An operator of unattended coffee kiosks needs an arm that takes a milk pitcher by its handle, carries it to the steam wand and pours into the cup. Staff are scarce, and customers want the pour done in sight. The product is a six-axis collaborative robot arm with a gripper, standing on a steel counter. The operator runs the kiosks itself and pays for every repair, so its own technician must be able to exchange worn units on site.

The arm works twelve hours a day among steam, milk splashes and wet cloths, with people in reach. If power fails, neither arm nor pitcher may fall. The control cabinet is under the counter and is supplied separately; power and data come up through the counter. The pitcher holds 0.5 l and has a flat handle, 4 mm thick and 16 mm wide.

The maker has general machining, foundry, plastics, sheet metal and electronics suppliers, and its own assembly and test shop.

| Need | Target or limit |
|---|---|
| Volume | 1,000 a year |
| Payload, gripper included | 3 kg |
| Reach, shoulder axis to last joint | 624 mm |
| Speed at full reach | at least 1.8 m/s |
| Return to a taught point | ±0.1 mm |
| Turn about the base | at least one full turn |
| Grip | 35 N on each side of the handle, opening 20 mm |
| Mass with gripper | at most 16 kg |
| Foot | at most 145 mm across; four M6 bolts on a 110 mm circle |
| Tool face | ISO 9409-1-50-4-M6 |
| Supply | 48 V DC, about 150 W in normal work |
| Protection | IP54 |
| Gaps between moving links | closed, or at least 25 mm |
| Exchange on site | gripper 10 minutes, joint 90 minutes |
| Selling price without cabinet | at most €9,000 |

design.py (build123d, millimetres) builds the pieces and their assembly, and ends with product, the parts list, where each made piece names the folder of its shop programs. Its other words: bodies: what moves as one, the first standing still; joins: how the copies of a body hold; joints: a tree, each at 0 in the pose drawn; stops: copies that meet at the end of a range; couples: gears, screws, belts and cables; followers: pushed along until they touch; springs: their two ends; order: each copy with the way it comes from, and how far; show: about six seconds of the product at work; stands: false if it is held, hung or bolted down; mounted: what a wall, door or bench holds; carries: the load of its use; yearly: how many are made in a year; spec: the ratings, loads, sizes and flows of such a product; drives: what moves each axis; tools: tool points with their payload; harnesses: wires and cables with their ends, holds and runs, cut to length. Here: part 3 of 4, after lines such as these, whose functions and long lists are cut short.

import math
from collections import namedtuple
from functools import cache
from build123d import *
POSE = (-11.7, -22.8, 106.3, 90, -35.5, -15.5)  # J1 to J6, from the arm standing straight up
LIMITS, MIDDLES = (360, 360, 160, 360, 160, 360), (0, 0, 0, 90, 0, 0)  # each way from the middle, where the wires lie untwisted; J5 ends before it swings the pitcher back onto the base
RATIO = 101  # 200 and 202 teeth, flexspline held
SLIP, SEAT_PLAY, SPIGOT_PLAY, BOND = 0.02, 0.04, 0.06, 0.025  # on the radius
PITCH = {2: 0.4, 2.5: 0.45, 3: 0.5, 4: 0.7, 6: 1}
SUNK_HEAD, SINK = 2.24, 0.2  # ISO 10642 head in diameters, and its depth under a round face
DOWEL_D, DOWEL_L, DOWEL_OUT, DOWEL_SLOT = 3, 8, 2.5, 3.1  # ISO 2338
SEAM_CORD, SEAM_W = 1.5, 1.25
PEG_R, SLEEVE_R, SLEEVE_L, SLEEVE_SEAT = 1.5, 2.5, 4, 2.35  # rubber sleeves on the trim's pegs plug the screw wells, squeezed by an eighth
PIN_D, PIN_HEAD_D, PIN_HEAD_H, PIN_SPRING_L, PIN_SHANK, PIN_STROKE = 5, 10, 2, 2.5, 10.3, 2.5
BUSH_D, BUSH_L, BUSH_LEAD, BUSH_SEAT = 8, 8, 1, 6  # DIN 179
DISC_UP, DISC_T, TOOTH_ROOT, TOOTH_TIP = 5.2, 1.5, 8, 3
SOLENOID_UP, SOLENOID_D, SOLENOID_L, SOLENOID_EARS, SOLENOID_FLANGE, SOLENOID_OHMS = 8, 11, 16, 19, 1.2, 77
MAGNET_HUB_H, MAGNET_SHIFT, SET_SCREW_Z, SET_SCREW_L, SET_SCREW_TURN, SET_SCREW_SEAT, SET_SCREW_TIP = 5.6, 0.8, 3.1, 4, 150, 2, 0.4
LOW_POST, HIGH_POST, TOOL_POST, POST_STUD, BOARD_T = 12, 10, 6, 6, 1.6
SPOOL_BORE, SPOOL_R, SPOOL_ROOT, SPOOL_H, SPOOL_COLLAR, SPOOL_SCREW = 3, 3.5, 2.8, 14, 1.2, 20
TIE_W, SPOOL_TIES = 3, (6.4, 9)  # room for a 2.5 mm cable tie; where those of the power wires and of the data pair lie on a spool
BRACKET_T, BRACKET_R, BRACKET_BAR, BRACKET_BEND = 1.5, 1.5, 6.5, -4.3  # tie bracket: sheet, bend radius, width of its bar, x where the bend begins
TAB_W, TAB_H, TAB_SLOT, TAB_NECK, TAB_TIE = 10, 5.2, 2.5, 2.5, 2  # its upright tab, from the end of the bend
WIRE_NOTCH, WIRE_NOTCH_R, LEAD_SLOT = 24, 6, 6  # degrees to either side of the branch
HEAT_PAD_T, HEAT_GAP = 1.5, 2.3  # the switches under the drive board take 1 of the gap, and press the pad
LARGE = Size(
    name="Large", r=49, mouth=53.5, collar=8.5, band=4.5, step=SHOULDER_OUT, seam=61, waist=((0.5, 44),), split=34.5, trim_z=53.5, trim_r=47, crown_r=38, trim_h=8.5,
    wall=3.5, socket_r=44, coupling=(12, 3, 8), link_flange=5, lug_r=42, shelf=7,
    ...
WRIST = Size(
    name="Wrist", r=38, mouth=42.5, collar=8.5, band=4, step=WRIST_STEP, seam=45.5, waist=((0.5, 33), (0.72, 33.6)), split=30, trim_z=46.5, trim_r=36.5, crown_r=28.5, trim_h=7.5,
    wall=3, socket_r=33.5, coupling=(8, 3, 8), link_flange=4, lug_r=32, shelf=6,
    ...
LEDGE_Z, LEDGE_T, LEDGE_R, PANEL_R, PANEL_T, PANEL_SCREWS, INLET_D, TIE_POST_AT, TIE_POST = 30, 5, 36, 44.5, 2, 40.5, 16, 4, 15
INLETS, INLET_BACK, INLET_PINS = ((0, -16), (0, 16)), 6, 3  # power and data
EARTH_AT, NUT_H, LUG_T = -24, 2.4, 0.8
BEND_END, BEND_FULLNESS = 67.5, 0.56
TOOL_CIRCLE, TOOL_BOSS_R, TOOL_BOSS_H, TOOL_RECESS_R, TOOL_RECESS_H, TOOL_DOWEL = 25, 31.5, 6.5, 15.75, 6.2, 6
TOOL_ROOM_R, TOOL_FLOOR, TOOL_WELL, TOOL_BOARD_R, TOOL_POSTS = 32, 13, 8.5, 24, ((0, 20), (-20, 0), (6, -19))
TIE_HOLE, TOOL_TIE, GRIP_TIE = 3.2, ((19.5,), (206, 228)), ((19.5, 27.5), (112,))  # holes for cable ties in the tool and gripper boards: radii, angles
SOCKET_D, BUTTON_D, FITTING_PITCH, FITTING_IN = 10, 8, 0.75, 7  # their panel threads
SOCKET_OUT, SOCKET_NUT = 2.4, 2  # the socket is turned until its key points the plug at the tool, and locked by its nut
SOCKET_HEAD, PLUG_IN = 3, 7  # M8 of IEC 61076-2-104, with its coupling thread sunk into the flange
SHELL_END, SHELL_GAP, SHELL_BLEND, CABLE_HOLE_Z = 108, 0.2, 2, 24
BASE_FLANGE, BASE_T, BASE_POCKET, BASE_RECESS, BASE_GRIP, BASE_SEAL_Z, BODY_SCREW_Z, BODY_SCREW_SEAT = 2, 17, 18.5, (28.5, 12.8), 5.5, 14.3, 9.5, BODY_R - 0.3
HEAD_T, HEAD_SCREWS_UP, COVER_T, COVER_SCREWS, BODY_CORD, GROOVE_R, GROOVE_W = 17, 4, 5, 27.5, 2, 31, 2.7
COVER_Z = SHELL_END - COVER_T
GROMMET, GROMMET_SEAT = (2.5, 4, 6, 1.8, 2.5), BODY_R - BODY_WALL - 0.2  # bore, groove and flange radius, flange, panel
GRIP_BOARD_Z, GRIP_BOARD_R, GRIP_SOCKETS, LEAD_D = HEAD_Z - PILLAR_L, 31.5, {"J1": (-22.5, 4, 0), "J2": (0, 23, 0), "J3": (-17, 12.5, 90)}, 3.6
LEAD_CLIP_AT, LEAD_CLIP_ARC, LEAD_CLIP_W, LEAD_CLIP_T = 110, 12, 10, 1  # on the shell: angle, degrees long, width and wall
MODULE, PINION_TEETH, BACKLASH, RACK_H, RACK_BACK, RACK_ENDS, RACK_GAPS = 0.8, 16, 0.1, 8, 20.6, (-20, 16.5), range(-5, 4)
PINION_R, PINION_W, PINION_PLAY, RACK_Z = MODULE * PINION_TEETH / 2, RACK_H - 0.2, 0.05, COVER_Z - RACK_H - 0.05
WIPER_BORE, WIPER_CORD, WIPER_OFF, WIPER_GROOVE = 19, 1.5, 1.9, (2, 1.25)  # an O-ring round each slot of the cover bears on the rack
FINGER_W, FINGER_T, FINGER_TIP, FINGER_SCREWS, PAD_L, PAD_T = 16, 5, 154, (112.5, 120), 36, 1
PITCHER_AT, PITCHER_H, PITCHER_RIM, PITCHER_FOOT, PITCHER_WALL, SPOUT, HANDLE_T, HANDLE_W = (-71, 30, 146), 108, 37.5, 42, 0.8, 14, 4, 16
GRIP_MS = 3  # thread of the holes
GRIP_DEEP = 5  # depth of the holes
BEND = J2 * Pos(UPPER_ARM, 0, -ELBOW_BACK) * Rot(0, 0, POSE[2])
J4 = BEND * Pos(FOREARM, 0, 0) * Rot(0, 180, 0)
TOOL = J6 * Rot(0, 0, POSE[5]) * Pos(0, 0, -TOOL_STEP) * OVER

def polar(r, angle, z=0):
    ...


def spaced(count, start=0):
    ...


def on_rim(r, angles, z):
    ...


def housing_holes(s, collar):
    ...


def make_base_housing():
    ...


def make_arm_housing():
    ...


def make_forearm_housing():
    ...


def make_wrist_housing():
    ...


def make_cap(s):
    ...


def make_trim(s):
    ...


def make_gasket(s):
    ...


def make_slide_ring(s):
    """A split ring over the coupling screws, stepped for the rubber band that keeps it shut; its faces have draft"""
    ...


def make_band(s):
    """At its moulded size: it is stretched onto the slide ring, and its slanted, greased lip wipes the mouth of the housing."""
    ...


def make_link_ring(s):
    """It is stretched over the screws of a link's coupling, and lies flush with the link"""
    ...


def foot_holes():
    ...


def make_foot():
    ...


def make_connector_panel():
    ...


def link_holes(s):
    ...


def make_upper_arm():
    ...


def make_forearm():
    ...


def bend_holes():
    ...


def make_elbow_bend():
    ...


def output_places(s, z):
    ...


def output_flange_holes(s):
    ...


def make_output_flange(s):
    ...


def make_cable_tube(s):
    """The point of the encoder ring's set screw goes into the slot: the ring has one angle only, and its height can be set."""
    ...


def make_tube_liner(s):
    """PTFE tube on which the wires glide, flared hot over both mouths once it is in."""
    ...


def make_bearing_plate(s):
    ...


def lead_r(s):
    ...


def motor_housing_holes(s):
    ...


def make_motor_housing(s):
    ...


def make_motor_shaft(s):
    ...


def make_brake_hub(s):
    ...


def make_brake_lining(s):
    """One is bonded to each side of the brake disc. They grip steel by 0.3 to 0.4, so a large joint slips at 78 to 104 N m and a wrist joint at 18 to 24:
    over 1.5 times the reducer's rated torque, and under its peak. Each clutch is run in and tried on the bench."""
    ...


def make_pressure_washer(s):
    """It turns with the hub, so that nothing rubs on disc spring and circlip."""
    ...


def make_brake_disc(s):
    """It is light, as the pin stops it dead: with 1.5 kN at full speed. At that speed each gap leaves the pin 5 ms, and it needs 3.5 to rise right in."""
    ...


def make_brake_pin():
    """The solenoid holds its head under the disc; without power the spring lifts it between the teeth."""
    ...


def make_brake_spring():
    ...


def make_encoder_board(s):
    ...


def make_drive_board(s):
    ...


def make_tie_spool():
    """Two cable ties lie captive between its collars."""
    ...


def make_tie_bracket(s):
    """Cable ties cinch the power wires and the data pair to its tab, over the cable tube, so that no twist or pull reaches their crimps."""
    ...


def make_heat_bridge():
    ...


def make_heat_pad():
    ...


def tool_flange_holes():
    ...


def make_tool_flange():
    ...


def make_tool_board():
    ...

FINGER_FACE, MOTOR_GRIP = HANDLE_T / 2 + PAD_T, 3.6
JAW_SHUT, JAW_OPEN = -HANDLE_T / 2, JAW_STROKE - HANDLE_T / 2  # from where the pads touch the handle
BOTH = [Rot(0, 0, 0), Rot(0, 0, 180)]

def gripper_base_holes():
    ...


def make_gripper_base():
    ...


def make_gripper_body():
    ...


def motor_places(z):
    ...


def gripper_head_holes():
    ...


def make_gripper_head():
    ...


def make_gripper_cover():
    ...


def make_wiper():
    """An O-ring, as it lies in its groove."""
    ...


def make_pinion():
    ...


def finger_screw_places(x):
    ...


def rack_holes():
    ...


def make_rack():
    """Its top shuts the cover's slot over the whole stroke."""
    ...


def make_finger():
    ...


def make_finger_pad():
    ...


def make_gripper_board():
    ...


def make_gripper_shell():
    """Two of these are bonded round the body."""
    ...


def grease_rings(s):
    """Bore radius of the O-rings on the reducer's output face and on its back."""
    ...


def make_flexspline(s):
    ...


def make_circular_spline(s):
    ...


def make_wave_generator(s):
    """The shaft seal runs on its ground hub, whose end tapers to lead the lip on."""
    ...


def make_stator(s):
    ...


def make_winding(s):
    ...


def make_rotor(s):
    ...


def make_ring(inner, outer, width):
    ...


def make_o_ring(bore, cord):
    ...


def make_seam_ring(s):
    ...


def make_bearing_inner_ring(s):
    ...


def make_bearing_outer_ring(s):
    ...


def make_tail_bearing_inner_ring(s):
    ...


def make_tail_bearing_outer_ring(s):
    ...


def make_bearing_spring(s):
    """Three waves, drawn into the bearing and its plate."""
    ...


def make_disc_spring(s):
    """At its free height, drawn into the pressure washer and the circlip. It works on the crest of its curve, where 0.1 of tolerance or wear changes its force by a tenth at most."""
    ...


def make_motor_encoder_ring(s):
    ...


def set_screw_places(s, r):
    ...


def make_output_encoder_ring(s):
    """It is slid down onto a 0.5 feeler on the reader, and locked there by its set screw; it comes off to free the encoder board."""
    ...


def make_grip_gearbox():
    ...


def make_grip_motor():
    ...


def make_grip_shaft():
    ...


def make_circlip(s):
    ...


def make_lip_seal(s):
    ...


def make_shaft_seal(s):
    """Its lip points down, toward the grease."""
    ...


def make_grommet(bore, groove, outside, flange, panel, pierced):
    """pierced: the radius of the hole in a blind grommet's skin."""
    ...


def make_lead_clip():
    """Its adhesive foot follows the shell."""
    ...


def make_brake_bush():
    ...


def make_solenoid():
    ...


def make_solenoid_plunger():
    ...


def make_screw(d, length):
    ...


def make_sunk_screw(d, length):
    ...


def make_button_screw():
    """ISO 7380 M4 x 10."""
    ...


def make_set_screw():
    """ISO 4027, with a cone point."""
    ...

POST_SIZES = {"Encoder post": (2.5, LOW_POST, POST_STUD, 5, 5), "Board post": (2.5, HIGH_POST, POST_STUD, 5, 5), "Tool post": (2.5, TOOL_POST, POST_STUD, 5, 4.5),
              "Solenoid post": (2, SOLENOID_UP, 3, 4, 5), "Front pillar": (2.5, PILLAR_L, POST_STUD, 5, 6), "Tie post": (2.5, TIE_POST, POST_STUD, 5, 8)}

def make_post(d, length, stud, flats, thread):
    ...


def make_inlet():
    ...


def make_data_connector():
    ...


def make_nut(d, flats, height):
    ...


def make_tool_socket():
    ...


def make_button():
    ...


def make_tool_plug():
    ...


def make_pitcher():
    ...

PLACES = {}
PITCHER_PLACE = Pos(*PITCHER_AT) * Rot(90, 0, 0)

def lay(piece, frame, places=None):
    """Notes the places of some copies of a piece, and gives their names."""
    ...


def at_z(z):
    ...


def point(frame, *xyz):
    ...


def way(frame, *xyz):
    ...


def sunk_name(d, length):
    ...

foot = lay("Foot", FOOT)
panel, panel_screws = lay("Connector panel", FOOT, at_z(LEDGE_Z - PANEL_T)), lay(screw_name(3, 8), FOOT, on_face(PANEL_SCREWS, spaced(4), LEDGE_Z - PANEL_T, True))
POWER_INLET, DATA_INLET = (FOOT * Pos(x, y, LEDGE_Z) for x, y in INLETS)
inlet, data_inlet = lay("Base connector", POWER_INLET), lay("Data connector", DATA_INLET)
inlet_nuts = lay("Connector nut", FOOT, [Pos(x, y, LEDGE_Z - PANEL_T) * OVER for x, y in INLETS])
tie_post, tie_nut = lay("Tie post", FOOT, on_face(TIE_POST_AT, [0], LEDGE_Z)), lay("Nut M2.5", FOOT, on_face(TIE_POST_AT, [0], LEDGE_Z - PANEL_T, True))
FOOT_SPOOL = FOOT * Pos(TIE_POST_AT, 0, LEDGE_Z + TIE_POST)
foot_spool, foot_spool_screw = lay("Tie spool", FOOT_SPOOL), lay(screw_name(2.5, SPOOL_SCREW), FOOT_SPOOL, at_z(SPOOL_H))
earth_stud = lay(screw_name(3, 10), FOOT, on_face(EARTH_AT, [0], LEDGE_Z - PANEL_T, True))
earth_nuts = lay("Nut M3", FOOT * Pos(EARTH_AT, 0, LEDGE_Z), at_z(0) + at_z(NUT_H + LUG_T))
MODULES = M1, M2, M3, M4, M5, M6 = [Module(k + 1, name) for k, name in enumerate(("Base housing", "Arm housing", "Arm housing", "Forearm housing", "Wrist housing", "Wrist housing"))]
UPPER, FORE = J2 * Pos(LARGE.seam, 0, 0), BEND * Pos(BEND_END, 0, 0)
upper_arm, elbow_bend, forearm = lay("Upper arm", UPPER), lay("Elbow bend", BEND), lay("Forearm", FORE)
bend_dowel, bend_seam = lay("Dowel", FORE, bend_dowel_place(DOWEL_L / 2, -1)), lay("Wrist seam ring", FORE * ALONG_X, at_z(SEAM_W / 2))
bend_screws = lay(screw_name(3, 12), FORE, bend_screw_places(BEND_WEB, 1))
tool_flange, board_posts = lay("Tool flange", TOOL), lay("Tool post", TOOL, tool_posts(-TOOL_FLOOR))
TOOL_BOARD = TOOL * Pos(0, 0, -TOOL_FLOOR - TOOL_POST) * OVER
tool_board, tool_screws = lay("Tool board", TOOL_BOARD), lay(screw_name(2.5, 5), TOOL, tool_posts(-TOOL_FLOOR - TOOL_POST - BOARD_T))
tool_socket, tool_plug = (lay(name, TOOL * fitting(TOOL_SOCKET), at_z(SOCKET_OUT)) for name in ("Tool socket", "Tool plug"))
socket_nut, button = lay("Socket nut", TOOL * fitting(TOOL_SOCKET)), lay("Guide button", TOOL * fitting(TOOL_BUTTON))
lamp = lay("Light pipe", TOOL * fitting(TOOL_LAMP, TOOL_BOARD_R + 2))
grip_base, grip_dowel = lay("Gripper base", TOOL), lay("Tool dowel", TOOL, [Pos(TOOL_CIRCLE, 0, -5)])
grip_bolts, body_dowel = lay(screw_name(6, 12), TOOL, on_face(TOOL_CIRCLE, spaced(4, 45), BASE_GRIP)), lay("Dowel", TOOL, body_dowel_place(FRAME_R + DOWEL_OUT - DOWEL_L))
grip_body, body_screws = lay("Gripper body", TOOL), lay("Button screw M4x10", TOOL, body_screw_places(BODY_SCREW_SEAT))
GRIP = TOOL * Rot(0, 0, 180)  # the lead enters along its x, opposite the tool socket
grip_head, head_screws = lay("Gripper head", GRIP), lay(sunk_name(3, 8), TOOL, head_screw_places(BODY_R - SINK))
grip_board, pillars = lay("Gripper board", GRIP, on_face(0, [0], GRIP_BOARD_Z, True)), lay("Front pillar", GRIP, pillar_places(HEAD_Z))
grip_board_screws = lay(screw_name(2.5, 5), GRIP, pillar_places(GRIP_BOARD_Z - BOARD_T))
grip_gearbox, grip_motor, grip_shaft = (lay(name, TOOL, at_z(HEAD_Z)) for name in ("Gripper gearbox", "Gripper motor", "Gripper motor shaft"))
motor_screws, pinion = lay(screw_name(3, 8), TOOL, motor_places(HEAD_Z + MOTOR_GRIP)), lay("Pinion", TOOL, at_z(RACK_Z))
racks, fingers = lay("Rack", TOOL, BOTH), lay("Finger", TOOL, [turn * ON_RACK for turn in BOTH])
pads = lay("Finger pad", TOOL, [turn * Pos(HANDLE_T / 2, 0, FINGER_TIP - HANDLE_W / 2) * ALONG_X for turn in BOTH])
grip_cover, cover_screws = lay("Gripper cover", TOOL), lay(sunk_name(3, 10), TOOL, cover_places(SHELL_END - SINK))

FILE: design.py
finger_screws = lay(sunk_name(3, 12), TOOL, [turn * p for turn in BOTH for p in finger_screw_places(FINGER_FACE + FINGER_T - SINK)])
wipers = lay("Rack wiper", TOOL * Pos(0, 0, (RACK_Z + RACK_H + COVER_Z + WIPER_GROOVE[1]) / 2), BOTH)
shells, shell_rings = lay("Gripper shell", TOOL, BOTH), lay("Shell O-ring", TOOL, at_z(BASE_SEAL_Z) + at_z(COVER_Z + COVER_T / 2))
lead_grommet, blind_grommet = (lay(name, GRIP, on_rim(GROMMET_SEAT, [a], CABLE_HOLE_Z)) for name, a in (("Lead grommet", 0), ("Blind grommet", 180)))
lead_clip = lay("Lead clip", TOOL * Rot(0, 0, LEAD_CLIP_AT), at_z(CABLE_HOLE_Z))
pitcher = lay("Pitcher", TOOL * PITCHER_PLACE)


def copies(name, piece):
    return [place * piece for place in PLACES[name]]


if __name__ == "__main__":
    assembly = Compound(children=[
        *copies("Foot", make_foot()),  # Foot
        *copies("Connector panel", make_connector_panel()),  # Connector panel
        *copies("Base housing", make_base_housing()),  # Base housing
        *copies("Arm housing", make_arm_housing()),  # Arm housing
        *copies("Upper arm", make_upper_arm()),  # Upper arm
        *copies("Elbow bend", make_elbow_bend()),  # Elbow bend
        *copies("Forearm", make_forearm()),  # Forearm
        *copies("Forearm housing", make_forearm_housing()),  # Forearm housing
        *copies("Wrist housing", make_wrist_housing()),  # Wrist housing
        *copies("Large cap", make_cap(LARGE)),  # Large cap
        *copies("Large trim", make_trim(LARGE)),  # Large trim
        *copies("Large gasket", make_gasket(LARGE)),  # Large gasket
        *copies("Large slide ring", make_slide_ring(LARGE)),  # Large slide ring
        *copies("Large band", make_band(LARGE)),  # Large band
        *copies("Large seam ring", make_seam_ring(LARGE)),  # Large seam ring
        *copies("Large link ring", make_link_ring(LARGE)),  # Large link ring
        *copies("Large output flange", make_output_flange(LARGE)),  # Large output flange
        *copies("Large cable tube", make_cable_tube(LARGE)),  # Large cable tube
        *copies("Large tube liner", make_tube_liner(LARGE)),  # Large tube liner
        *copies("Large bearing plate", make_bearing_plate(LARGE)),  # Large bearing plate
        *copies("Large motor housing", make_motor_housing(LARGE)),  # Large motor housing
        *copies("Large motor shaft", make_motor_shaft(LARGE)),  # Large motor shaft
        *copies("Large brake hub", make_brake_hub(LARGE)),  # Large brake hub
        *copies("Large brake disc", make_brake_disc(LARGE)),  # Large brake disc
        *copies("Large brake lining", make_brake_lining(LARGE)),  # Large brake lining
        *copies("Large pressure washer", make_pressure_washer(LARGE)),  # Large pressure washer
        *copies("Large encoder board", make_encoder_board(LARGE)),  # Large encoder board
        *copies("Large drive board", make_drive_board(LARGE)),  # Large drive board
        *copies("Large tie bracket", make_tie_bracket(LARGE)),  # Large tie bracket
        *copies("Large flexspline", make_flexspline(LARGE)),  # Large flexspline
        *copies("Large circular spline", make_circular_spline(LARGE)),  # Large circular spline
        *copies("Large wave generator", make_wave_generator(LARGE)),  # Large wave generator
        *copies("Large stator", make_stator(LARGE)),  # Large stator
        *copies("Large winding", make_winding(LARGE)),  # Large winding
        *copies("Large rotor", make_rotor(LARGE)),  # Large rotor
        *copies("Large bearing outer ring", make_bearing_outer_ring(LARGE)),  # Large bearing outer ring
        *copies("Large bearing inner ring", make_bearing_inner_ring(LARGE)),  # Large bearing inner ring
        *copies("Large tail bearing outer ring", make_tail_bearing_outer_ring(LARGE)),  # Large tail bearing outer ring
        *copies("Large tail bearing inner ring", make_tail_bearing_inner_ring(LARGE)),  # Large tail bearing inner ring
        *copies("Large bearing spring", make_bearing_spring(LARGE)),  # Large bearing spring
        *copies("Large disc spring", make_disc_spring(LARGE)),  # Large disc spring
        *copies("Large circlip", make_circlip(LARGE)),  # Large circlip
        *copies("Large lip seal", make_lip_seal(LARGE)),  # Large lip seal
        *copies("Large shaft seal", make_shaft_seal(LARGE)),  # Large shaft seal
        *copies("Large motor encoder ring", make_motor_encoder_ring(LARGE)),  # Large motor encoder ring
        *copies("Large output encoder ring", make_output_encoder_ring(LARGE)),  # Large output encoder ring
        *copies("Large output O-ring", make_o_ring(grease_rings(LARGE)[0], 1)),  # Large output O-ring
        *copies("Large back O-ring", make_o_ring(grease_rings(LARGE)[1], 1)),  # Large back O-ring
        *copies("Wrist cap", make_cap(WRIST)),  # Wrist cap
        *copies("Wrist trim", make_trim(WRIST)),  # Wrist trim
        *copies("Wrist gasket", make_gasket(WRIST)),  # Wrist gasket
        *copies("Wrist slide ring", make_slide_ring(WRIST)),  # Wrist slide ring
        *copies("Wrist band", make_band(WRIST)),  # Wrist band
        *copies("Wrist seam ring", make_seam_ring(WRIST)),  # Wrist seam ring
        *copies("Wrist link ring", make_link_ring(WRIST)),  # Wrist link ring
        *copies("Wrist output flange", make_output_flange(WRIST)),  # Wrist output flange
        *copies("Wrist cable tube", make_cable_tube(WRIST)),  # Wrist cable tube
        *copies("Wrist tube liner", make_tube_liner(WRIST)),  # Wrist tube liner
        *copies("Wrist bearing plate", make_bearing_plate(WRIST)),  # Wrist bearing plate
        *copies("Wrist motor housing", make_motor_housing(WRIST)),  # Wrist motor housing
        *copies("Wrist motor shaft", make_motor_shaft(WRIST)),  # Wrist motor shaft
        *copies("Wrist brake hub", make_brake_hub(WRIST)),  # Wrist brake hub
        *copies("Wrist brake disc", make_brake_disc(WRIST)),  # Wrist brake disc
        *copies("Wrist brake lining", make_brake_lining(WRIST)),  # Wrist brake lining
        *copies("Wrist pressure washer", make_pressure_washer(WRIST)),  # Wrist pressure washer
        *copies("Wrist encoder board", make_encoder_board(WRIST)),  # Wrist encoder board
        *copies("Wrist drive board", make_drive_board(WRIST)),  # Wrist drive board
        *copies("Wrist tie bracket", make_tie_bracket(WRIST)),  # Wrist tie bracket
        *copies("Wrist flexspline", make_flexspline(WRIST)),  # Wrist flexspline
        *copies("Wrist circular spline", make_circular_spline(WRIST)),  # Wrist circular spline
        *copies("Wrist wave generator", make_wave_generator(WRIST)),  # Wrist wave generator
        *copies("Wrist stator", make_stator(WRIST)),  # Wrist stator
        *copies("Wrist winding", make_winding(WRIST)),  # Wrist winding
        *copies("Wrist rotor", make_rotor(WRIST)),  # Wrist rotor
        *copies("Wrist bearing outer ring", make_bearing_outer_ring(WRIST)),  # Wrist bearing outer ring
        *copies("Wrist bearing inner ring", make_bearing_inner_ring(WRIST)),  # Wrist bearing inner ring
        *copies("Wrist tail bearing outer ring", make_tail_bearing_outer_ring(WRIST)),  # Wrist tail bearing outer ring
        *copies("Wrist tail bearing inner ring", make_tail_bearing_inner_ring(WRIST)),  # Wrist tail bearing inner ring
        *copies("Wrist bearing spring", make_bearing_spring(WRIST)),  # Wrist bearing spring
        *copies("Wrist disc spring", make_disc_spring(WRIST)),  # Wrist disc spring
        *copies("Wrist circlip", make_circlip(WRIST)),  # Wrist circlip
        *copies("Wrist lip seal", make_lip_seal(WRIST)),  # Wrist lip seal
        *copies("Wrist shaft seal", make_shaft_seal(WRIST)),  # Wrist shaft seal
        *copies("Wrist motor encoder ring", make_motor_encoder_ring(WRIST)),  # Wrist motor encoder ring
        *copies("Wrist output encoder ring", make_output_encoder_ring(WRIST)),  # Wrist output encoder ring
        *copies("Wrist output O-ring", make_o_ring(grease_rings(WRIST)[0], 1)),  # Wrist output O-ring
        *copies("Wrist back O-ring", make_o_ring(grease_rings(WRIST)[1], 1)),  # Wrist back O-ring
        *copies("Peg sleeve", make_ring(PEG_R, SLEEVE_R, SLEEVE_L)),  # Peg sleeve
        *copies("Brake pin", make_brake_pin()),  # Brake pin
        *copies("Brake spring", make_brake_spring()),  # Brake spring
        *copies("Brake bush", make_brake_bush()),  # Brake bush
        *copies("Heat bridge", make_heat_bridge()),  # Heat bridge
        *copies("Heat pad", make_heat_pad()),  # Heat pad
        *copies("Solenoid", make_solenoid()),  # Solenoid
        *copies("Solenoid plunger", make_solenoid_plunger()),  # Solenoid plunger
        *copies("Tool flange", make_tool_flange()),  # Tool flange
        *copies("Tool board", make_tool_board()),  # Tool board
        *copies("Tool socket", make_tool_socket()),  # Tool socket
        *copies("Socket nut", make_nut(SOCKET_D, 12, SOCKET_NUT)),  # Socket nut
        *copies("Tool plug", make_tool_plug()),  # Tool plug

        *copies("Gripper base", make_gripper_base()),  # Gripper base
        *copies("Gripper body", make_gripper_body()),  # Gripper body
        *copies("Gripper head", make_gripper_head()),  # Gripper head
        *copies("Gripper cover", make_gripper_cover()),  # Gripper cover
        *copies("Gripper shell", make_gripper_shell()),  # Gripper shell
        *copies("Gripper gearbox", make_grip_gearbox()),  # Gripper gearbox
        *copies("Gripper motor", make_grip_motor()),  # Gripper motor
        *copies("Gripper motor shaft", make_grip_shaft()),  # Gripper motor shaft
        *copies("Pinion", make_pinion()),  # Pinion
        *copies("Rack", make_rack()),  # Rack
        *copies("Rack wiper", make_wiper()),  # Rack wiper
        *copies("Finger", make_finger()),  # Finger
        *copies("Finger pad", make_finger_pad()),  # Finger pad
        *copies("Gripper board", make_gripper_board()),  # Gripper board
        *copies("Shell O-ring", make_o_ring(GROOVE_R, BODY_CORD)),  # Shell O-ring
        *copies("Pitcher", make_pitcher()),  # Pitcher
        *copies("Guide button", make_button()),  # Guide button
        *copies("Base connector", make_inlet()),  # Base connector
        *copies("Data connector", make_data_connector()),  # Data connector
        *copies("Connector nut", make_nut(INLET_D, 19, 3)),  # Connector nut
        *copies("Nut M3", make_nut(3, 5.5, NUT_H)),  # Nut M3
        *copies("Nut M2.5", make_nut(2.5, 5, 2)),  # Nut M2.5
        *copies("Tie spool", make_tie_spool()),  # Tie spool
        *copies("Tie post", make_post(*POST_SIZES["Tie post"])),  # Tie post
        *copies("Light pipe", make_ring(0, 1.5 - BOND, 12)),  # Light pipe
        *copies("Lead grommet", make_grommet(*GROMMET, LEAD_D / 2 - 0.1)),  # Lead grommet
        *copies("Lead clip", make_lead_clip()),  # Lead clip
        *copies("Blind grommet", make_grommet(*GROMMET, 0)),  # Blind grommet
        *copies("Dowel", make_ring(0, DOWEL_D / 2, DOWEL_L)),  # Dowel
        *copies("Tool dowel", make_ring(0, TOOL_DOWEL / 2, 10)),  # Tool dowel
        *copies("Encoder post", make_post(*POST_SIZES["Encoder post"])),  # Encoder post
        *copies("Board post", make_post(*POST_SIZES["Board post"])),  # Board post
        *copies("Solenoid post", make_post(*POST_SIZES["Solenoid post"])),  # Solenoid post
        *copies("Tool post", make_post(*POST_SIZES["Tool post"])),  # Tool post
        *copies("Front pillar", make_post(*POST_SIZES["Front pillar"])),  # Front pillar
        *copies("Set screw", make_set_screw()),  # Set screw
        *copies("Screw M2x5", make_screw(2, 5)),  # Screw M2x5
        *copies("Screw M2x8", make_screw(2, 8)),  # Screw M2x8
        *copies("Screw M2.5x5", make_screw(2.5, 5)),  # Screw M2.5x5
        *copies("Screw M2.5x20", make_screw(2.5, 20)),  # Screw M2.5x20
        *copies("Screw M2.5x25", make_screw(2.5, 25)),  # Screw M2.5x25
        *copies("Screw M3x8", make_screw(3, 8)),  # Screw M3x8
        *copies("Screw M3x10", make_screw(3, 10)),  # Screw M3x10
        *copies("Screw M3x12", make_screw(3, 12)),  # Screw M3x12
        *copies("Screw M3x25", make_screw(3, 25)),  # Screw M3x25
        *copies("Screw M3x30", make_screw(3, 30)),  # Screw M3x30
        *copies("Screw M6x12", make_screw(6, 12)),  # Screw M6x12
        *copies("Countersunk screw M3x8", make_sunk_screw(3, 8)),  # Countersunk screw M3x8
        *copies("Countersunk screw M3x10", make_sunk_screw(3, 10)),  # Countersunk screw M3x10
        *copies("Countersunk screw M3x12", make_sunk_screw(3, 12)),  # Countersunk screw M3x12
        *copies("Button screw M4x10", make_button_screw()),  # Button screw M4x10
    ])


# Pieces

WHITE, GREY = "#f1efe9", "#85827a"
GEAR_MOTOR = "planetary gear motor 28 mm, 139 to 1, 24 V, 43 rpm, 0.8 N m, with spring-applied brake 24 V 2 W and two-channel encoder 3.3 V"
SOLENOID = f"tubular push solenoid with a conical pole, 48 V at a tenth duty, {SOLENOID_OHMS} ohm, 3 W without end, 11 x 16, stroke 2.5"


def made(name, material, finish, holes=(), **more):
    threads = [thread(place, h.d, 0, -h.thread, pitch=h.pitch) for h in holes if h.thread for place in h.places]
    return {name: {"folder": name.lower().replace(" ", "_"), "material": material, "finish": finish, **({"threads": threads} if threads else {}), **more}}


def bought(name, what, material, finish, grams, **more):
    return {name: {"bought": what, "material": material, "finish": finish, "grams": grams, **more}}


def thread(place, d, z0, z1, male=False, pitch=None):
    return {"male": male, "d": d, "pitch": pitch or PITCH[d], "from": point(place, 0, 0, z0), "to": point(place, 0, 0, z1)}


def grommet_name(bore, groove, panel):
    return f"rubber grommet {2 * groove:g} x {2 * bore:g}, {panel} mm panel"


def joint_pieces(s):
    n, large = s.name, s is LARGE
    reducer = f"strain wave reducer, high-torque hat unit {s.gear} with crossed roller bearing, 100 to 1, {s.rated} N m"
    motor, tail = f"frameless torque motor {s.motor}", f"thin section ball bearing {s.tail_bearing}, {2 * s.tube_r:g} x {2 * s.tail_r:g} x {s.tail_w}"
    face_ring, back_ring = grease_rings(s)
    wave = f"wave spring washer for bearing {s.bearing}, {2 * s.wave[1]:g} x {2 * s.wave[0]:g} x {s.wave[2]}, {s.wave[4]} N"
    clutch = f"disc spring {2 * s.hub_flange:g} x {2 * s.hub_r + 0.3:g} x {s.clutch[0]}, {s.clutch[1]} high, {s.clutch[3]} N at {s.clutch[2]}"
    return {
        **made(f"{n} cap", "PC-ABS", f"{WHITE} plastic"), **made(f"{n} trim", "ABS", f"{GREY} plastic"), **made(f"{n} gasket", "foam", f"{WHITE} plastic"),  # closed-cell silicone foam
        **made(f"{n} slide ring", "acetal (POM)", f"{WHITE} plastic", flexible=True), **made(f"{n} band", "rubber NBR", f"{GREY} plastic"), **made(f"{n} link ring", "silicone", f"{WHITE} plastic"),
        **made(f"{n} output flange", "aluminium 7075-T6", "aluminium", output_flange_holes(s)), **made(f"{n} cable tube", "aluminium 6061-T6", "aluminium"),
        **made(f"{n} bearing plate", "aluminium 6061-T6", "aluminium"), **made(f"{n} motor housing", "aluminium 6061-T6", "aluminium", motor_housing_holes(s)),
        **made(f"{n} motor shaft", "stainless steel 420", "stainless steel"), **made(f"{n} brake hub", "stainless steel 420", "stainless steel"),
        **made(f"{n} brake disc", "spring steel", "blackened steel"), **made(f"{n} encoder board", "FR4", "green plastic"), **made(f"{n} drive board", "FR4", "green plastic"),
        **made(f"{n} brake lining", "phenolic laminate", "brown plastic"), **made(f"{n} pressure washer", "spring steel", "blackened steel"),
        **made(f"{n} tube liner", "PTFE", "white plastic", set=True), **made(f"{n} tie bracket", "aluminium 5052-H32", "aluminium"),
        **bought(f"{n} flexspline", reducer, "alloy steel", "grey steel", 320 if large else 200),
        **bought(f"{n} circular spline", reducer, "bearing steel", "bright steel", 385 if large else 175, threads=[thread(p, 3, 0, 1 - s.spline_h) for p in output_places(s, s.gear_out)]),
        **bought(f"{n} wave generator", reducer, "bearing steel", "bright steel", 100 if large else 40),
        **bought(f"{n} stator", motor, "laminated silicon steel", "steel", 125 if large else 57), **bought(f"{n} winding", motor, "copper, potted", "copper", 67 if large else 26),
        **bought(f"{n} rotor", motor, "steel ring with neodymium magnets", "nickel", 72 if large else 33),
        f"{n} bearing outer ring": {"bought": f"BEARING {s.bearing}"}, f"{n} bearing inner ring": {"bought": f"BEARING {s.bearing}"},  # sealed on both sides, 2RS
        **bought(f"{n} tail bearing outer ring", tail, "bearing steel", "steel", 2 if large else 1.2), **bought(f"{n} tail bearing inner ring", tail, "bearing steel", "steel", 1.4 if large else 0.7),
        **bought(f"{n} bearing spring", wave, "spring steel", "steel", 0.7 if large else 0.3, flexible=True),
        **bought(f"{n} disc spring", clutch, "spring steel", "blackened steel", 2.2 if large else 0.7, flexible=True),
        **bought(f"{n} circlip", f"shaft circlip DIN 471 {2 * s.hub_r:g} x {s.clip[1]}", "spring steel", "blackened steel", 1.9 if large else 0.8, flexible=True),
        **bought(f"{n} lip seal", f"V-ring seal for {2 * s.nose_r:g} mm shaft", "rubber NBR", "black rubber", 0.6),
        **bought(f"{n} shaft seal", f"rotary shaft seal {2 * s.seal[0]} x {2 * s.bearing_r} x {s.seal[1]}, type G", "rubber NBR", "black rubber", 2 if large else 1),
        f"{n} output O-ring": {"bought": f"ORING {2 * face_ring:g}x1"}, f"{n} back O-ring": {"bought": f"ORING {2 * back_ring:g}x1"},
        f"{n} seam ring": {"bought": f"ORING {2 * (s.r - SEAM_CORD):g}x{SEAM_CORD}", "finish": "#5f5d58 plastic"},
        **bought(f"{n} motor encoder ring", f"magnetic nonius encoder ring {2 * s.magnet_r:g} x {2 * s.hub_r:g}, 32 pole pairs", "ferrite on steel", "blackened steel", 8 if large else 3.5),
        **bought(f"{n} output encoder ring", f"magnetic nonius encoder ring {2 * s.magnet_r:g} x {2 * s.tube_r:g}, 32 pole pairs, on a hub", "ferrite on steel", "blackened steel", 18 if large else 10,
                 threads=[thread(p, 3, 0, -SET_SCREW_L) for p in set_screw_places(s, SET_SCREW_L)]),
    }


PIECES = {
    **made("Foot", "aluminium A356", "#9a9994 paint", foot_holes()), **made("Connector panel", "aluminium 5052-H32", "aluminium"),
    **made("Base housing", "aluminium A356", f"{WHITE} paint", housing_holes(LARGE, True)), **made("Arm housing", "aluminium A356", f"{WHITE} paint", housing_holes(LARGE, False)),
    **made("Forearm housing", "aluminium A356", f"{WHITE} paint", housing_holes(WRIST, False)), **made("Wrist housing", "aluminium A356", f"{WHITE} paint", housing_holes(WRIST, True)),
    **made("Upper arm", "aluminium A356", f"{WHITE} paint", link_holes(LARGE)), **made("Forearm", "aluminium A356", f"{WHITE} paint", link_holes(WRIST)),
    **made("Elbow bend", "aluminium A356", f"{WHITE} paint", bend_holes()),
    **joint_pieces(LARGE), **joint_pieces(WRIST),
    **made("Brake pin", "steel C45", "blackened steel"), **made("Brake spring", "stainless steel 304", "stainless steel"),
    **bought("Brake bush", f"hardened press-fit bush DIN 179 A {PIN_D} x {BUSH_L}, {BUSH_D} outside", "hardened steel", "steel", 1.9),
    **made("Tie spool", "aluminium 6061-T6", "aluminium"),
    **made("Heat bridge", "aluminium 6063-T6", "aluminium"), **bought("Heat pad", f"soft thermal gap pad, {HEAT_PAD_T} thick, 5 W/m K", "silicone", "grey rubber", 1.8),
    **made("Tool flange", "aluminium 6061-T6", "aluminium", tool_flange_holes()), **made("Tool board", "FR4", "green plastic"),
    **made("Gripper base", "aluminium 6061-T6", "aluminium", gripper_base_holes()), **made("Gripper head", "aluminium 6061-T6", "aluminium", gripper_head_holes()),
    **made("Gripper body", "aluminium 6061-T6", "aluminium"), **made("Gripper cover", "aluminium 6061-T6", "aluminium"), **made("Gripper shell", "PC-ABS", f"{WHITE} plastic"),
    **made("Gripper board", "FR4", "green plastic"), **made("Finger pad", "rubber NBR", "black rubber"),
    **made("Pinion", "phosphor bronze", "bronze"), **made("Rack", "stainless steel 303", "stainless steel", rack_holes()), **made("Finger", "aluminium 6061-T6", "aluminium"),
    **bought("Solenoid", SOLENOID, "steel, copper", "zinc steel", 9),
    **bought("Solenoid plunger", SOLENOID, "steel", "steel", 1.3),
    **bought("Gripper gearbox", GEAR_MOTOR, "steel and zinc", "steel", 85.8, threads=[thread(p, GRIP_MS, 0, -GRIP_DEEP) for p in motor_places(0)]),
    **bought("Gripper motor", GEAR_MOTOR, "zinc steel", "grey zinc steel", 114), **bought("Gripper motor shaft", GEAR_MOTOR, "steel C45", "steel", 5.3),
    **bought("Base connector", "circular connector M12 L, 4 pins and earth, panel, rear mount, 63 V, 12 A", "brass", "nickel", 18, threads=[thread(Pos(), INLET_D, 0, -7, True, 1.5)]),  # IEC 61076-2-111
    **bought("Data connector", "circular connector M12 B, 5 pins, screened, panel, rear mount, 60 V, 4 A", "brass", "nickel", 20, threads=[thread(Pos(), INLET_D, 0, -7, True, 1.5)]),  # IEC 61076-2-101
    **bought("Connector nut", "panel nut M16 x 1.5", "brass", "nickel", 3, threads=[thread(Pos(), INLET_D, 0, 3, pitch=1.5)]),
    **bought("Tool socket", "circular connector M8 A, 4 pins, panel, 30 V, 3 A", "brass", "nickel", 4,
             threads=[thread(Pos(), SOCKET_D, 0, -FITTING_IN - SOCKET_OUT, True, FITTING_PITCH), thread(Pos(), 8, SOCKET_HEAD, SOCKET_HEAD - PLUG_IN, pitch=1)]),
    **bought("Socket nut", f"panel nut M{SOCKET_D} x {FITTING_PITCH}", "brass", "nickel", 0.8, threads=[thread(Pos(), SOCKET_D, 0, SOCKET_NUT, pitch=FITTING_PITCH)]),
    **bought("Tool plug", "angled M8 plug, 4 pins, moulded on its lead", "PA6", "black plastic", 6, threads=[thread(Pos(), 8, SOCKET_HEAD, SOCKET_HEAD - PLUG_IN, True, 1)]),
    **bought("Guide button", "sealed push button 8 mm, 24 V 50 mA", "brass", "black plastic", 3, threads=[thread(Pos(), BUTTON_D, 0, -FITTING_IN, True, FITTING_PITCH)]),
    **bought("Light pipe", "light pipe 3 x 12", "PC", "clear", 0.1),
    **bought("Lead grommet", f"blind {grommet_name(*GROMMET[:2], GROMMET[-1])}, pierced", "silicone", f"{WHITE} plastic", 0.5, flexible=True),
    **bought("Blind grommet", f"blind {grommet_name(*GROMMET[:2], GROMMET[-1])}", "silicone", f"{WHITE} plastic", 0.5, flexible=True),
    **bought("Lead clip", f"self-adhesive cable clip for {LEAD_D} mm", "PA6", f"{WHITE} plastic", 0.2),
    **bought("Peg sleeve", f"silicone sleeve {2 * PEG_R:g} x {2 * SLEEVE_R:g} x {SLEEVE_L}", "silicone", f"{WHITE} plastic", 0.06),
    "Shell O-ring": {"bought": f"ORING {2 * GROOVE_R:g}x{BODY_CORD}"}, "Button screw M4x10": {"bought": "ISO7380 M4x10", "finish": "stainless steel"},
    **bought("Rack wiper", f"O-ring {WIPER_BORE} x {WIPER_CORD}, food grade", "rubber EPDM", "black rubber", 0.13),
    **bought("Set screw", f"cone point set screw ISO 4027 M3 x {SET_SCREW_L}", "steel", "blackened steel", 0.12, threads=[thread(Pos(), 3, 0, 1.5 - SET_SCREW_TIP - SET_SCREW_L, True)]),
    **bought("Pitcher", "milk pitcher 0.5 l", "stainless steel 304", "stainless steel", 270, prop=True),
    "Dowel": {"bought": f"ISO2338 {DOWEL_D}x{DOWEL_L}"}, "Tool dowel": {"bought": f"ISO2338 {TOOL_DOWEL}x10"}, "Nut M3": {"bought": "ISO4032 M3"}, "Nut M2.5": {"bought": "ISO4032 M2.5"},
    **{name: {"bought": "ISO4762 " + name.split()[-1]} for name in PLACES if name.startswith("Screw")},
    **{name: {"bought": "ISO10642 " + name.split()[-1]} for name in PLACES if name.startswith("Countersunk")},
}
for name, (d, length, stud, flats, depth) in POST_SIZES.items():
    metal, density = ("aluminium", 2.7) if "pillar" in name else ("brass", 8.5)
    PIECES |= bought(name, f"male-female hexagon standoff M{d} x {length} + {stud}, {flats} across flats, {metal}", metal, metal, round(0.87 * flats * flats * length * density / 1000, 1),
                     threads=[thread(Pos(), d, 0, -stud, True), thread(Pos(), d, length, length - depth)])

# Bodies, joints and drives

LINKS = {
    "base": foot + panel + panel_screws + inlet + data_inlet + inlet_nuts + tie_post + tie_nut + foot_spool + foot_spool_screw + earth_stud + earth_nuts + M1.turning,
    "shoulder": M1.fixed + M2.turning,
    "upper arm": upper_arm + M2.fixed + M3.fixed,
    "forearm": forearm + elbow_bend + M3.turning + M4.fixed + bend_dowel + bend_seam + bend_screws,
    "wrist 1": M5.fixed + M4.turning,
    "wrist 2": M6.fixed + M5.turning,
    "tool": (tool_flange + M6.turning + board_posts + tool_board + tool_screws + tool_socket + socket_nut + tool_plug + button + lamp + grip_base + grip_dowel + grip_bolts
             + body_dowel + grip_body + body_screws + grip_board + pillars + grip_board_screws + grip_head + head_screws + grip_gearbox + grip_motor + motor_screws
             + grip_cover + cover_screws + wipers + shell_rings + shells + lead_grommet + blind_grommet + lead_clip),
}
BODIES = {**LINKS, "pinion": pinion + grip_shaft, "upper jaw": racks[:1] + fingers[:1] + pads[:1] + finger_screws[:2],
          "lower jaw": racks[1:] + fingers[1:] + pads[1:] + finger_screws[2:], "pitcher": pitcher}
JOINTS, INNER_JOINTS, COUPLES, FOLLOWERS, DRIVES, BRAKE_DRIVES, SPRINGS, STOPS, JOINS = ([] for _ in range(9))


def join(how, host, *guests):
    JOINS.extend([guest, host[0], how] for group in guests for guest in group)


for k, m in enumerate(MODULES):
    s, (parent, child) = m.size, list(LINKS)[k:k + 2]
    carrier = child if k < 2 else parent
    rotor, clutch, brake, solenoid = (f"{m.name} {name}" for name in ("rotor", "brake disc", "brake pin", "solenoid"))
    BODIES |= {rotor: m.spinning, clutch: m.disc + m.linings, brake: m.pin, solenoid: m.plunger}
    JOINTS.append({"name": m.name, "type": "hinge", "on": parent, "moves": child, "at": point(m.frame, 0, 0, s.gear_step), "axis": m.up,
                   "range": [MIDDLES[k] + side * LIMITS[k] - POSE[k] for side in (-1, 1)]})
    INNER_JOINTS.append({"name": rotor, "type": "hinge", "on": carrier, "moves": rotor, "at": point(m.frame, 0, 0, s.stack_low), "axis": m.up})
    INNER_JOINTS.append({"name": clutch, "type": "hinge", "on": rotor, "moves": clutch, "at": point(m.frame, 0, 0, s.deck + DISC_UP), "axis": m.up, "holds_by": m.washer + m.linings[:1]})
    INNER_JOINTS += [{"name": name, "type": "slide", "on": carrier, "moves": name, "at": point(m.frame, -s.pin_r, 0, s.deck + z), "axis": m.up, "range": [0, PIN_STROKE]}
                     for name, z in ((brake, 0), (solenoid, SOLENOID_UP))]
    FOLLOWERS.append({"joint": brake, "between": m.pin + m.plunger, "toward": 1})
    COUPLES.append({"follows": rotor, "drive": m.name, "ratio": -RATIO if k < 2 else RATIO, "between": m.generator + m.spline, "unit": True})
    DRIVES.append({"joint": m.name, "by": m.stator + m.rotor, "rated": s.rated, "peak": s.peak, "speed": s.speed, "brake": True})  # the reducer's ratings; it passes on 70 %
    BRAKE_DRIVES.append({"joint": solenoid, "by": m.solenoid + m.plunger, "rated": 1.7, "peak": 4, "speed": 100})  # warm, on the 48 V that pull it in: at the start and at the end of its stroke
    SPRINGS.append({"copy": m.spring[0], "from": [carrier, point(m.frame, -s.pin_r, 0, s.deck)], "to": [brake, point(m.frame, -s.pin_r, 0, s.deck + PIN_SPRING_L)]})
    STOPS += [{"joint": solenoid, "at": end, "between": m.plunger + m.solenoid} for end in (0, PIN_STROKE)]
    join("glue", m.can, m.stator, m.outer[1:])
    join("glue", m.shaft, m.rotor)
    join("press", m.shaft, m.generator, m.hub, m.inner)
    join("press", m.flange, m.dowel)
    join("press", m.can, m.bush)
    join("press", m.plate, m.seal)
    join("glue", m.disc, m.linings)
    join("glue", m.bridge, m.heat_pad)  # by its adhesive face
    join("glue", m.flange, m.tube)
    join("glue", m.hub, m.tail_outer, m.motor_magnet)
    join("press", m.trim, m.sleeves)
    join("press", m.cap, m.sleeves)
for m in (M2, M3, M4):
    join("press", m.housing, m.link_dowel)
join("press", forearm, bend_dowel)
join("press", grip_base, grip_dowel, body_dowel)
join("glue", grip_body, shells)
join("glue", shells[1:], lead_clip)  # by its adhesive foot
join("glue", fingers[:1], pads[:1])
join("glue", fingers[1:], pads[1:])
join("glue", tool_flange, lamp)

JAW_RATE = math.pi * PINION_R / 180  # mm a degree
INNER_JOINTS += [{"name": "grip", "type": "hinge", "on": "tool", "moves": "pinion", "at": point(TOOL, 0, 0, RACK_Z), "axis": way(TOOL, 0, 0, -1), "range": [JAW_SHUT / JAW_RATE, JAW_OPEN / JAW_RATE]},
                 {"name": "pitcher", "type": "slide", "on": "tool", "moves": "pitcher", "at": point(TOOL, 0, 0, PITCHER_AT[2]), "axis": way(TOOL, 0, 0, 1), "range": [0, 2 * HANDLE_W], "loose": True}]  # only the pads hold it
for jaw, rack, side in zip(("upper jaw", "lower jaw"), racks, (1, -1)):
    INNER_JOINTS.append({"name": jaw, "type": "slide", "on": "tool", "moves": jaw, "at": point(TOOL, 0, side * PINION_R, RACK_Z), "axis": way(TOOL, side, 0, 0), "range": [JAW_SHUT, JAW_OPEN]})
    COUPLES.append({"follows": jaw, "drive": "grip", "ratio": JAW_RATE, "between": [rack] + pinion})
    STOPS.append({"joint": jaw, "at": JAW_OPEN, "between": [rack] + grip_cover})
DRIVES.append({"joint": "grip", "by": grip_gearbox + grip_shaft, "rated": 0.8, "peak": 0.8, "speed": 250, "brake": True})  # its board limits the current

# Order of assembly. Screws and posts that clamp metal or a board are set with thread locker.


def put(names, side=None, travel=40, **more):
    return {"put": names, **({"from": side, "travel": travel} if side else {}), **more}


def one_by_one(names, travel=15):
    """Each along its own axis."""
    return [put([name], way(PLACES[name.rpartition("-")[0]][int(name.rpartition("-")[2]) - 1], 0, 0, 1), travel) for name in names]


def group(name, *steps):
    return {"group": name, "steps": list(steps)}


def bench_work(m):
    return [group(f"{m.name} stator", put(m.can), put(m.bush, m.up), put(m.stator + m.winding, m.down)),
            group(f"{m.name} shaft", put(m.shaft), put(m.rotor, m.down, 50), put(m.inner[:1] + m.outer[:1], m.down), put(m.inner[1:] + m.outer[1:], m.up)),
            group(f"{m.name} output", put(m.flange), put(m.tube, m.up), put(m.liner, m.up, 100), *one_by_one(m.dowel)),
            group(f"{m.name} plate", put(m.plate), put(m.seal, m.down)),
            group(f"{m.name} disc", put(m.disc), put(m.linings[:1], m.down), put(m.linings[1:], m.up)),
            group(f"{m.name} clutch", put(m.hub), put([f"@{m.name} disc"], m.down), put(m.washer, m.down), put(m.disc_spring, m.down), put(m.clip, m.down)),
            group(f"{m.name} trim", put(m.trim), put(m.sleeves, m.down))]


def fill(m):
    """Motor and reducer go into the housing from the output side; brake, encoders and boards from the cap side. Wave generator and brake hub are pressed on
    while the shaft's other end is still open for an anvil. The shaft is turned as the reducer's screws are tightened, so that the motor centres itself."""
    drive = [[f"@{m.name} stator"], [f"@{m.name} shaft"], m.preload, [f"@{m.name} plate"], m.back_seal, m.flexspline + m.spline + m.generator, m.gear_screws]
    output = [m.lip, m.face_seal, [f"@{m.name} output"], m.output_screws]
    above = [m.tail_outer + m.tail_inner, m.spring, m.pin, m.motor_magnet, m.solenoid_posts, m.solenoid + m.plunger, m.solenoid_screws,
             m.low_posts, m.encoder, m.output_magnet]
    top = filter(None, [m.bridge, m.bridge_screws, m.heat_pad, m.high_posts, m.drive, m.bracket_posts, m.spool, m.spool_screw])
    return [*(put(names, m.down, 100) for names in drive), put([f"@{m.name} clutch"], m.up, 60), *(put(names, m.down, 100) for names in output),
            *(put(names, m.up, 60) for names in above), *one_by_one(m.set_screw, 45), *(put(names, m.up, 60) for names in top)]


def on_link(m, side):
    """A finished joint goes into the collar of its link. The link's ring waits on the waist, and is stretched up over the screws"""
    return [put(m.seam_ring, side), put([f"@{m.name}"], side), *one_by_one(m.link_screws), put(m.link_ring, in_place="opened")]


def couple(m, name, side):
    return [put(["@" + name], side), *one_by_one(m.coupling), put(m.slide_ring, in_place="opened"),
            put(m.band, in_place="opened")]  # the closed band waits on the barrel, and is stretched down over the ring


def close(m):
    return [put(m.bracket, m.up), put(m.bracket_screws, m.up), put(m.gasket, m.up), put(m.cap, m.up, 50), put(m.cap_screws, m.up, 60), put([f"@{m.name} trim"], m.up, 20)]


OUT, BACK, FORWARD, REARWARD = way(UPPER, 1, 0, 0), way(UPPER, -1, 0, 0), way(FORE, 1, 0, 0), way(FORE, -1, 0, 0)
FRONT, REAR, TOP, UNDER = way(TOOL, 0, 0, 1), way(TOOL, 0, 0, -1), way(TOOL, 1, 0, 0), way(TOOL, -1, 0, 0)
ORDER = [
    *[step for m in MODULES for step in bench_work(m)],
    group("panel", put(panel), put(inlet + data_inlet, [0, 0, 1]), put(inlet_nuts, [0, 0, -1]), put(tie_post, [0, 0, 1]), put(tie_nut, [0, 0, -1]),
          *one_by_one(foot_spool + foot_spool_screw + earth_stud + earth_nuts)),
    group("foot", put(foot), put(["@panel"], [0, 0, -1], 50), put(panel_screws, [0, 0, -1])),
    *[group(m.name, put(m.housing), *fill(m)) for m in (M1, M5, M6)],
    *[group(m.name, put(m.housing), *one_by_one(m.link_dowel), *fill(m)) for m in (M2, M3, M4)],
    group("upper arm", put(upper_arm), *on_link(M2, BACK), *on_link(M3, OUT)),
    group("forearm", put(forearm), *one_by_one(bend_dowel), put(bend_seam, REARWARD), put(elbow_bend, REARWARD), put(bend_screws, FORWARD, 160), *on_link(M4, FORWARD)),
    group("tool socket", put(tool_socket), put(socket_nut, UNDER)),
    group("tool flange", put(tool_flange), put(["@tool socket"], TOP), *one_by_one(button + lamp), put(board_posts, REAR), put(tool_board, REAR), put(tool_screws, REAR)),
    group("gripper cover", put(grip_cover), put(wipers, REAR), put(shell_rings[1:], FRONT)),
    group("gripper head", put(grip_head), put(grip_gearbox + grip_motor + grip_shaft, REAR), put(motor_screws, FRONT), put(pinion, FRONT), put(racks, FRONT), put(["@gripper cover"], FRONT),
          put(cover_screws, FRONT), put(pillars, REAR), put(grip_board, REAR, 50), put(grip_board_screws, REAR)),
    group("upper finger", put(fingers[:1]), put(pads[:1], UNDER)),
    group("lower finger", put(fingers[1:]), put(pads[1:], TOP)),
    group("gripper", put(grip_body), put(["@gripper head"], FRONT, 120), *one_by_one(head_screws + blind_grommet + lead_grommet), put(shells[:1], TOP), put(shells[1:], UNDER),
          put(lead_clip, way(TOOL, *polar(1, LEAD_CLIP_AT))), put(["@upper finger"], TOP), put(["@lower finger"], UNDER), *one_by_one(finger_screws)),
    group("gripper base", put(grip_base), put(grip_dowel, REAR), *one_by_one(body_dowel), put(shell_rings[:1], FRONT)),
    put(["@foot"]),
    *couple(M1, "J1", M1.up), *couple(M2, "upper arm", M2.up), *couple(M3, "forearm", M3.down),
    *couple(M4, "J5", M4.down), *couple(M5, "J6", M5.down), *couple(M6, "tool flange", M6.down),
    *[step for m in MODULES for step in close(m)],
    put(["@gripper base"], FRONT), put(grip_bolts, FRONT), put(["@gripper"], FRONT), *one_by_one(body_screws), put(tool_plug, TOP), put(pitcher, FRONT, 60),
]

# Wiring
# 48 V comes from the control cabinet's 10 A fuse, up through the counter, to the base connector: plus on pins 1 and 4, minus on 2 and 3, as IEC 61076-2-111 has them;
# its fifth pin earths the foot. RS-485 comes by a screened twisted pair of its own to pins 2 and 4 of the data connector, whose shell earths the screen. The arm takes 3 A at work;
# the controller plans its moves for 9 A at most, of which the three wrist axes at rated torque and speed, with their brakes and the tool, take 4.8 A.
# The cabinet's stop circuit slows the arm, then cuts the 48 V, and all brakes fall in. Its brake chopper, on the arm's side of fuse and contactor, holds the bus under 52 V.
# If the bus still passes 54 V, each bridge shorts its motor, and a suppressor diode on each drive board takes the spike.
# The bus runs through each cable tube's PTFE liner, from drive board to drive board, and ends on the tool board. Each pole is shared among thin, fine-stranded wires that lie
# loose, so that they bear the twist; the RS-485 pair beside them is twisted from plug to plug, with a suppressor at each node. Power has Nano-Fit plugs, data PicoBlade;
# like sockets on a board carry the same nets.
# A pole has 2 x AWG22 in the foot and 3 x AWG24 up to the elbow; behind its 6 A fuse 2 x AWG24, then 3 x AWG26; behind the last joint's 1 A fuse one AWG28, on a PicoBlade of three ways.
# Each section is tied on both sides of its joint, with that at the middle of its range. A full turn twists only the stretch along the axis, in degrees a metre:
# J1 2630 (AWG22 bears 2990), J2 3250 (AWG24: 3440), J4 to J6 3780 (AWG26: 3950; AWG28: 4400).
# Each drive board: three-phase bridge to the motor on J3 (7.2 A, and 15 A for a second, by a 15 A plug; in the wrist 2 and 7 A, by a 10 A plug);
# 5 V, 0.11 A to both encoders on J4; 48 V, 0.62 A for 0.1 s to the brake solenoid on J5, pulsed down to a fifth once it has pulled in, and off while the processor is in reset.
# Tool board: 24 V, 0.5 A, an output and an input on J2, by the tool socket and the gripper lead to the gripper board; guide button on J3.
# Gripper board: on J2, an H-bridge gives the motor 0.35 A at most, and a switch gives its brake 0.09 A. The brake is lifted only while the jaws move,
# and falls in while the motor still presses. The motor's encoder on J3 tells where the jaws are, so that they meet their stops and the work at a fifth of their speed.

POWER, DATA = 0, 1  # the two strands of the bus
POWER_PINS, FUSED_PINS, DATA_PINS = ("123", "456"), ("12", "34"), ("1", "2")  # of each pole, on the boards
ENCODER = (("+5V", "red"), ("GND", "black"), ("ENC_CLK", "yellow"), ("ENC_DATA", "blue"))
JAW_ENCODER = (("+3V3", "red"), ("GND", "black"), ("ENC_A", "yellow"), ("ENC_B", "green"))
TOOL_IO = (("+24V", "brown", 0.5), ("TOOL_IN", "white", 0.01), ("GND", "blue", 0.5), ("TOOL_OUT", "black", 0.01))  # pins 1 to 4 of IEC 61076-2-104
ARM_AMPS, WRIST_AMPS, TOOL_AMPS, BRAKE_AMPS = 9, 4.8, 0.3, 0.62
LEAD_LENGTHS = {LARGE: (60, 45, 28), WRIST: (70, 49, 27)}  # motor, encoder, brake
TAILS = {LARGE: {"J1": 36, "J2": 33, "J6": 34, "J7": 28, "J8": 30}, WRIST: {"J1": 27, "J2": 24, "J6": 25, "J7": 22, "J8": 26}}  # of the bus, from each plug to its tie
INLET_TAILS = (27, 27)


def plug(board, ref, **more):
    return {"board": board[0], "ref": ref, **more}


def terminal(unit, by, frame, at, out, row, pitch):
    return {"on": unit[0], "by": by, "at": point(frame, *at), "out": way(frame, *out), "row": way(frame, *row), "pitch": pitch}


def harness(name, after, a, b, length, points, wires):
    return {"name": name, "after": after[-1], "ends": {"a": a, "b": b}, "runs": [{"via": ["a", length, *points, "b"], "cover": "twisted"}],
            "wires": [[net, f"a.{pin}", f"b.{pin}", size, amps] for pin, (net, size, amps) in enumerate(wires, 1)]}


def arch(m):
    """The height at which wires turn over between a plug and the cap."""
    return m.size.trim_z + 5


def down_notch(m, ref, angle):
    s, (x, y, _) = m.size, m.size.sockets[ref]
    u, v, _ = polar(s.board_r - 0.5, angle)
    return [point(m.frame, *p) for p in (((x + u) / 2, (y + v) / 2, arch(m)), (u, v, s.drive_board + 8), (u, v, s.encoder_board - 2))]


def joint_leads(m):
    s, (motor, encoder, brake), (x, y, _) = m.size, LEAD_LENGTHS[m.size], m.size.sockets["J4"]
    (size, amps), (u, v, _) = s.phase, polar(s.board_r - 1, -WIRE_NOTCH - 5)
    coil = terminal(m.winding, "lead", m.frame * Rot(0, 0, -WIRE_NOTCH), (lead_r(s), 0, s.stack_low + s.stack + s.winding), (0, 0, 1), (0, 1, 0), 1.5)
    magnet = terminal(m.solenoid, "lead", m.frame, (-s.pin_r, -4, s.deck + SOLENOID_UP + SOLENOID_L), (0, 0, 1), (1, 0, 0), 1.2)
    down = [point(m.frame, s.board_r + 6, -11, s.encoder_board + 4)] if s is LARGE else down_notch(m, "J3", 3 - WIRE_NOTCH)
    return [harness(f"{m.name} motor", m.spool_screw, plug(m.drive, "J3", fitted_in_place=True), coil, motor,
                    [*down, point(m.frame, *polar(s.can_r, -WIRE_NOTCH, s.deck))],
                    [(net, f"{size} PTFE {colour}", amps) for net, colour in zip("UVW", ("yellow", "red", "black"))]),
            harness(f"{m.name} encoders", m.spool_screw, plug(m.drive, "J4"), plug(m.encoder, "J1", after=m.encoder[0]), encoder,
                    [point(m.frame, (x + u) / 2, (y + v) / 2, s.drive_board + 14), point(m.frame, u, v, s.drive_board + 1)], [(net, f"AWG28 PTFE {colour}", 0.11) for net, colour in ENCODER]),
            harness(f"{m.name} brake", m.spool_screw, plug(m.drive, "J5"), magnet, brake, [point(m.frame, 1 - s.pin_r, -8.5, s.drive_board + 14)],
                    [("+48V", "AWG28 PTFE red", BRAKE_AMPS), ("BRAKE", "AWG28 PTFE blue", BRAKE_AMPS)])]


def tie(frame, at, along, post):
    return {"tie": post, "at": point(frame, *at), "along": way(frame, *along)}


def spool_tie(frame, strand, angle, spool):
    return tie(frame, polar(SPOOL_R + (1.2, 0.6)[strand], angle, SPOOL_TIES[strand]), (0, 0, -1), spool[0])


BusEnd = namedtuple("BusEnd", "end poles tail hold way")  # poles: the pins of each


def board_end(m, ref, hold, way_, **more):
    """A plug of a drive board, its tail up to a tie, and the way on from there."""
    s, (x, y, _), (u, v, _) = m.size, m.size.sockets[ref], (m.frame.inverse() * Pos(*hold["at"])).position
    top = {"J6": arch(m) - 3, "J7": s.drive_board + 16, "J8": arch(m) - 3}.get(ref, arch(m))
    return BusEnd(plug(m.drive, ref, **more), {"J6": DATA_PINS, "J7": DATA_PINS, "J8": FUSED_PINS}.get(ref, POWER_PINS), [TAILS[s][ref], point(m.frame, (x + u) / 2, (y + v) / 2, top)], hold, way_)


def tube_ends(m, power="J1"):
    """Each strand is tied to the bracket over the cable tube. The Nano-Fit's contacts go into their housing once they have passed the tube."""
    s, rise, ends = m.size, BRACKET_T + BRACKET_R, []
    for ref, side in ((power, 1), ("J6", -1)):
        hold = tie(m.frame, (0, side * (TAB_SLOT + TAB_NECK) / 2, m.bracket_z + rise + TAB_TIE), (0, 0, -1), m.bracket[0]) | {"after": m.bracket_screws[-1]}
        ends.append(board_end(m, ref, hold, [point(m.frame, 0, 1.5 * side, z) for z in (s.tube_top, s.flange_low)], fitted_in_place=ref == power and m is not M6))
    return ends


def branch_ends(m):
    """Each strand is tied to the spool under the cap, over the notch that leads down to the branch."""
    s = m.size
    spool = m.frame * Pos(polar(s.post_r, s.posts[0], s.drive_board + BOARD_T))
    return [board_end(m, ref, spool_tie(spool, strand, angle, m.spool), [point(m.frame, *polar(s.board_r - inward, WIRE_NOTCH + turn, z)) for z in (s.drive_board - 2, s.encoder_board - 2)])
            for strand, ref, angle, inward, turn in ((POWER, "J2", 52, 2, -3), (DATA, "J7", 92, 4, 1))]

def inlet_ends():
    """The strands come straight down the axis of J1 to the spool between the two connectors."""
    ends, step = [], {"after": foot_spool_screw[0]}
    for strand, unit, frame, angle, poles, cups in ((POWER, inlet, POWER_INLET, 220, ("14", "23"), spaced(5, 180)[1:]), (DATA, data_inlet, DATA_INLET, 140, ("2", "4"), spaced(4, 45))):
        pins = {pin: point(frame, *polar(INLET_PINS, cups[int(pin) - 1], INLET_BACK)) for pole in poles for pin in pole}
        end = {"on": unit[0], "by": "solder", "at": point(frame, 0, 0, INLET_BACK), "out": [0, 0, 1], "pins": pins}
        ends.append(BusEnd(end | step, poles, [INLET_TAILS[strand]], spool_tie(FOOT_SPOOL, strand, angle, foot_spool) | step, []))
    return ends


def tool_board_ends():
    step = {"after": tool_screws[-1]}
    return [BusEnd(plug(tool_board, ref, **step), poles, [length, point(TOOL, *bend)], tie(TOOL_BOARD * Rot(0, 0, -angle), (TOOL_BOARD_R - 1.5, 0, BOARD_T + 1), (0, -1, 0), tool_board[0]) | step, [])
            for angle, (ref, poles, length, bend) in zip(TOOL_TIE[1], (("J1", FUSED_PINS, 31, (-10, -10, -30)), ("J4", DATA_PINS, 34, (-3, -14, -30))))]


def slack(m):
    """A coil in the branch, round the axis of the joint that is coupled to it, shares the twist."""
    s, x = m.size, m.size.step + m.size.flange_low - 7
    return [point(m.frame, x, y * s.r, z * s.r) for y, z in ((-0.2, -0.15), (-0.15, -0.5), (0.3, -0.58), (0.62, -0.25), (0.62, 0.15))]


def bus(name, after, starts, lengths, between, ends, size, count, amps, net="+48V", **cover):
    """A section's power wires, so many a pole, and its data pair. They are threaded before the coupling is shut"""
    strands = (("Bus", (net, "GND"), ("red", "black"), size, count, amps / count, cover), ("Data", ("BUS_A", "BUS_B"), ("white", "green"), "AWG28", 1, 0.05, {"cover": "twisted"}))
    return [{"name": f"{kind} {name}", "after": after[-1], "ends": {"a": a.end, "b": b.end}, "holds": {"tie a": a.hold, "tie b": b.hold},
             "runs": [{"via": ["a", *a.tail, "tie a", length, *a.way, *between, *b.way[::-1], "tie b", *b.tail, "b"], **cover}],
             "wires": [[net, f"a.{first[k]}", f"b.{last[k]}", f"{size} PTFE flex {colour}", amps] for net, colour, first, last in zip(nets, colours, a.poles, b.poles) for k in range(count)]}
            for (kind, nets, colours, size, count, amps, cover), a, length, b in zip(strands, starts, lengths, ends)]


IN_BEND = [point(BEND, 14, 0, 14), point(BEND, BEND_END, 0, 0), point(J4, WRIST.seam, 7, 6)]
IN_FLANGE = [point(TOOL, *polar(r, angle, -30)) for r, angle in ((14, 70), (26, 110), (27, 150))]
LEAD_BOW, LEAD_BEND = (point(TOOL, *polar(r, angle, CABLE_HOLE_Z + z)) for r, angle, z in ((45, 40, 6), (51, 162, 0)))  # the bow is slack for drawing the plug out
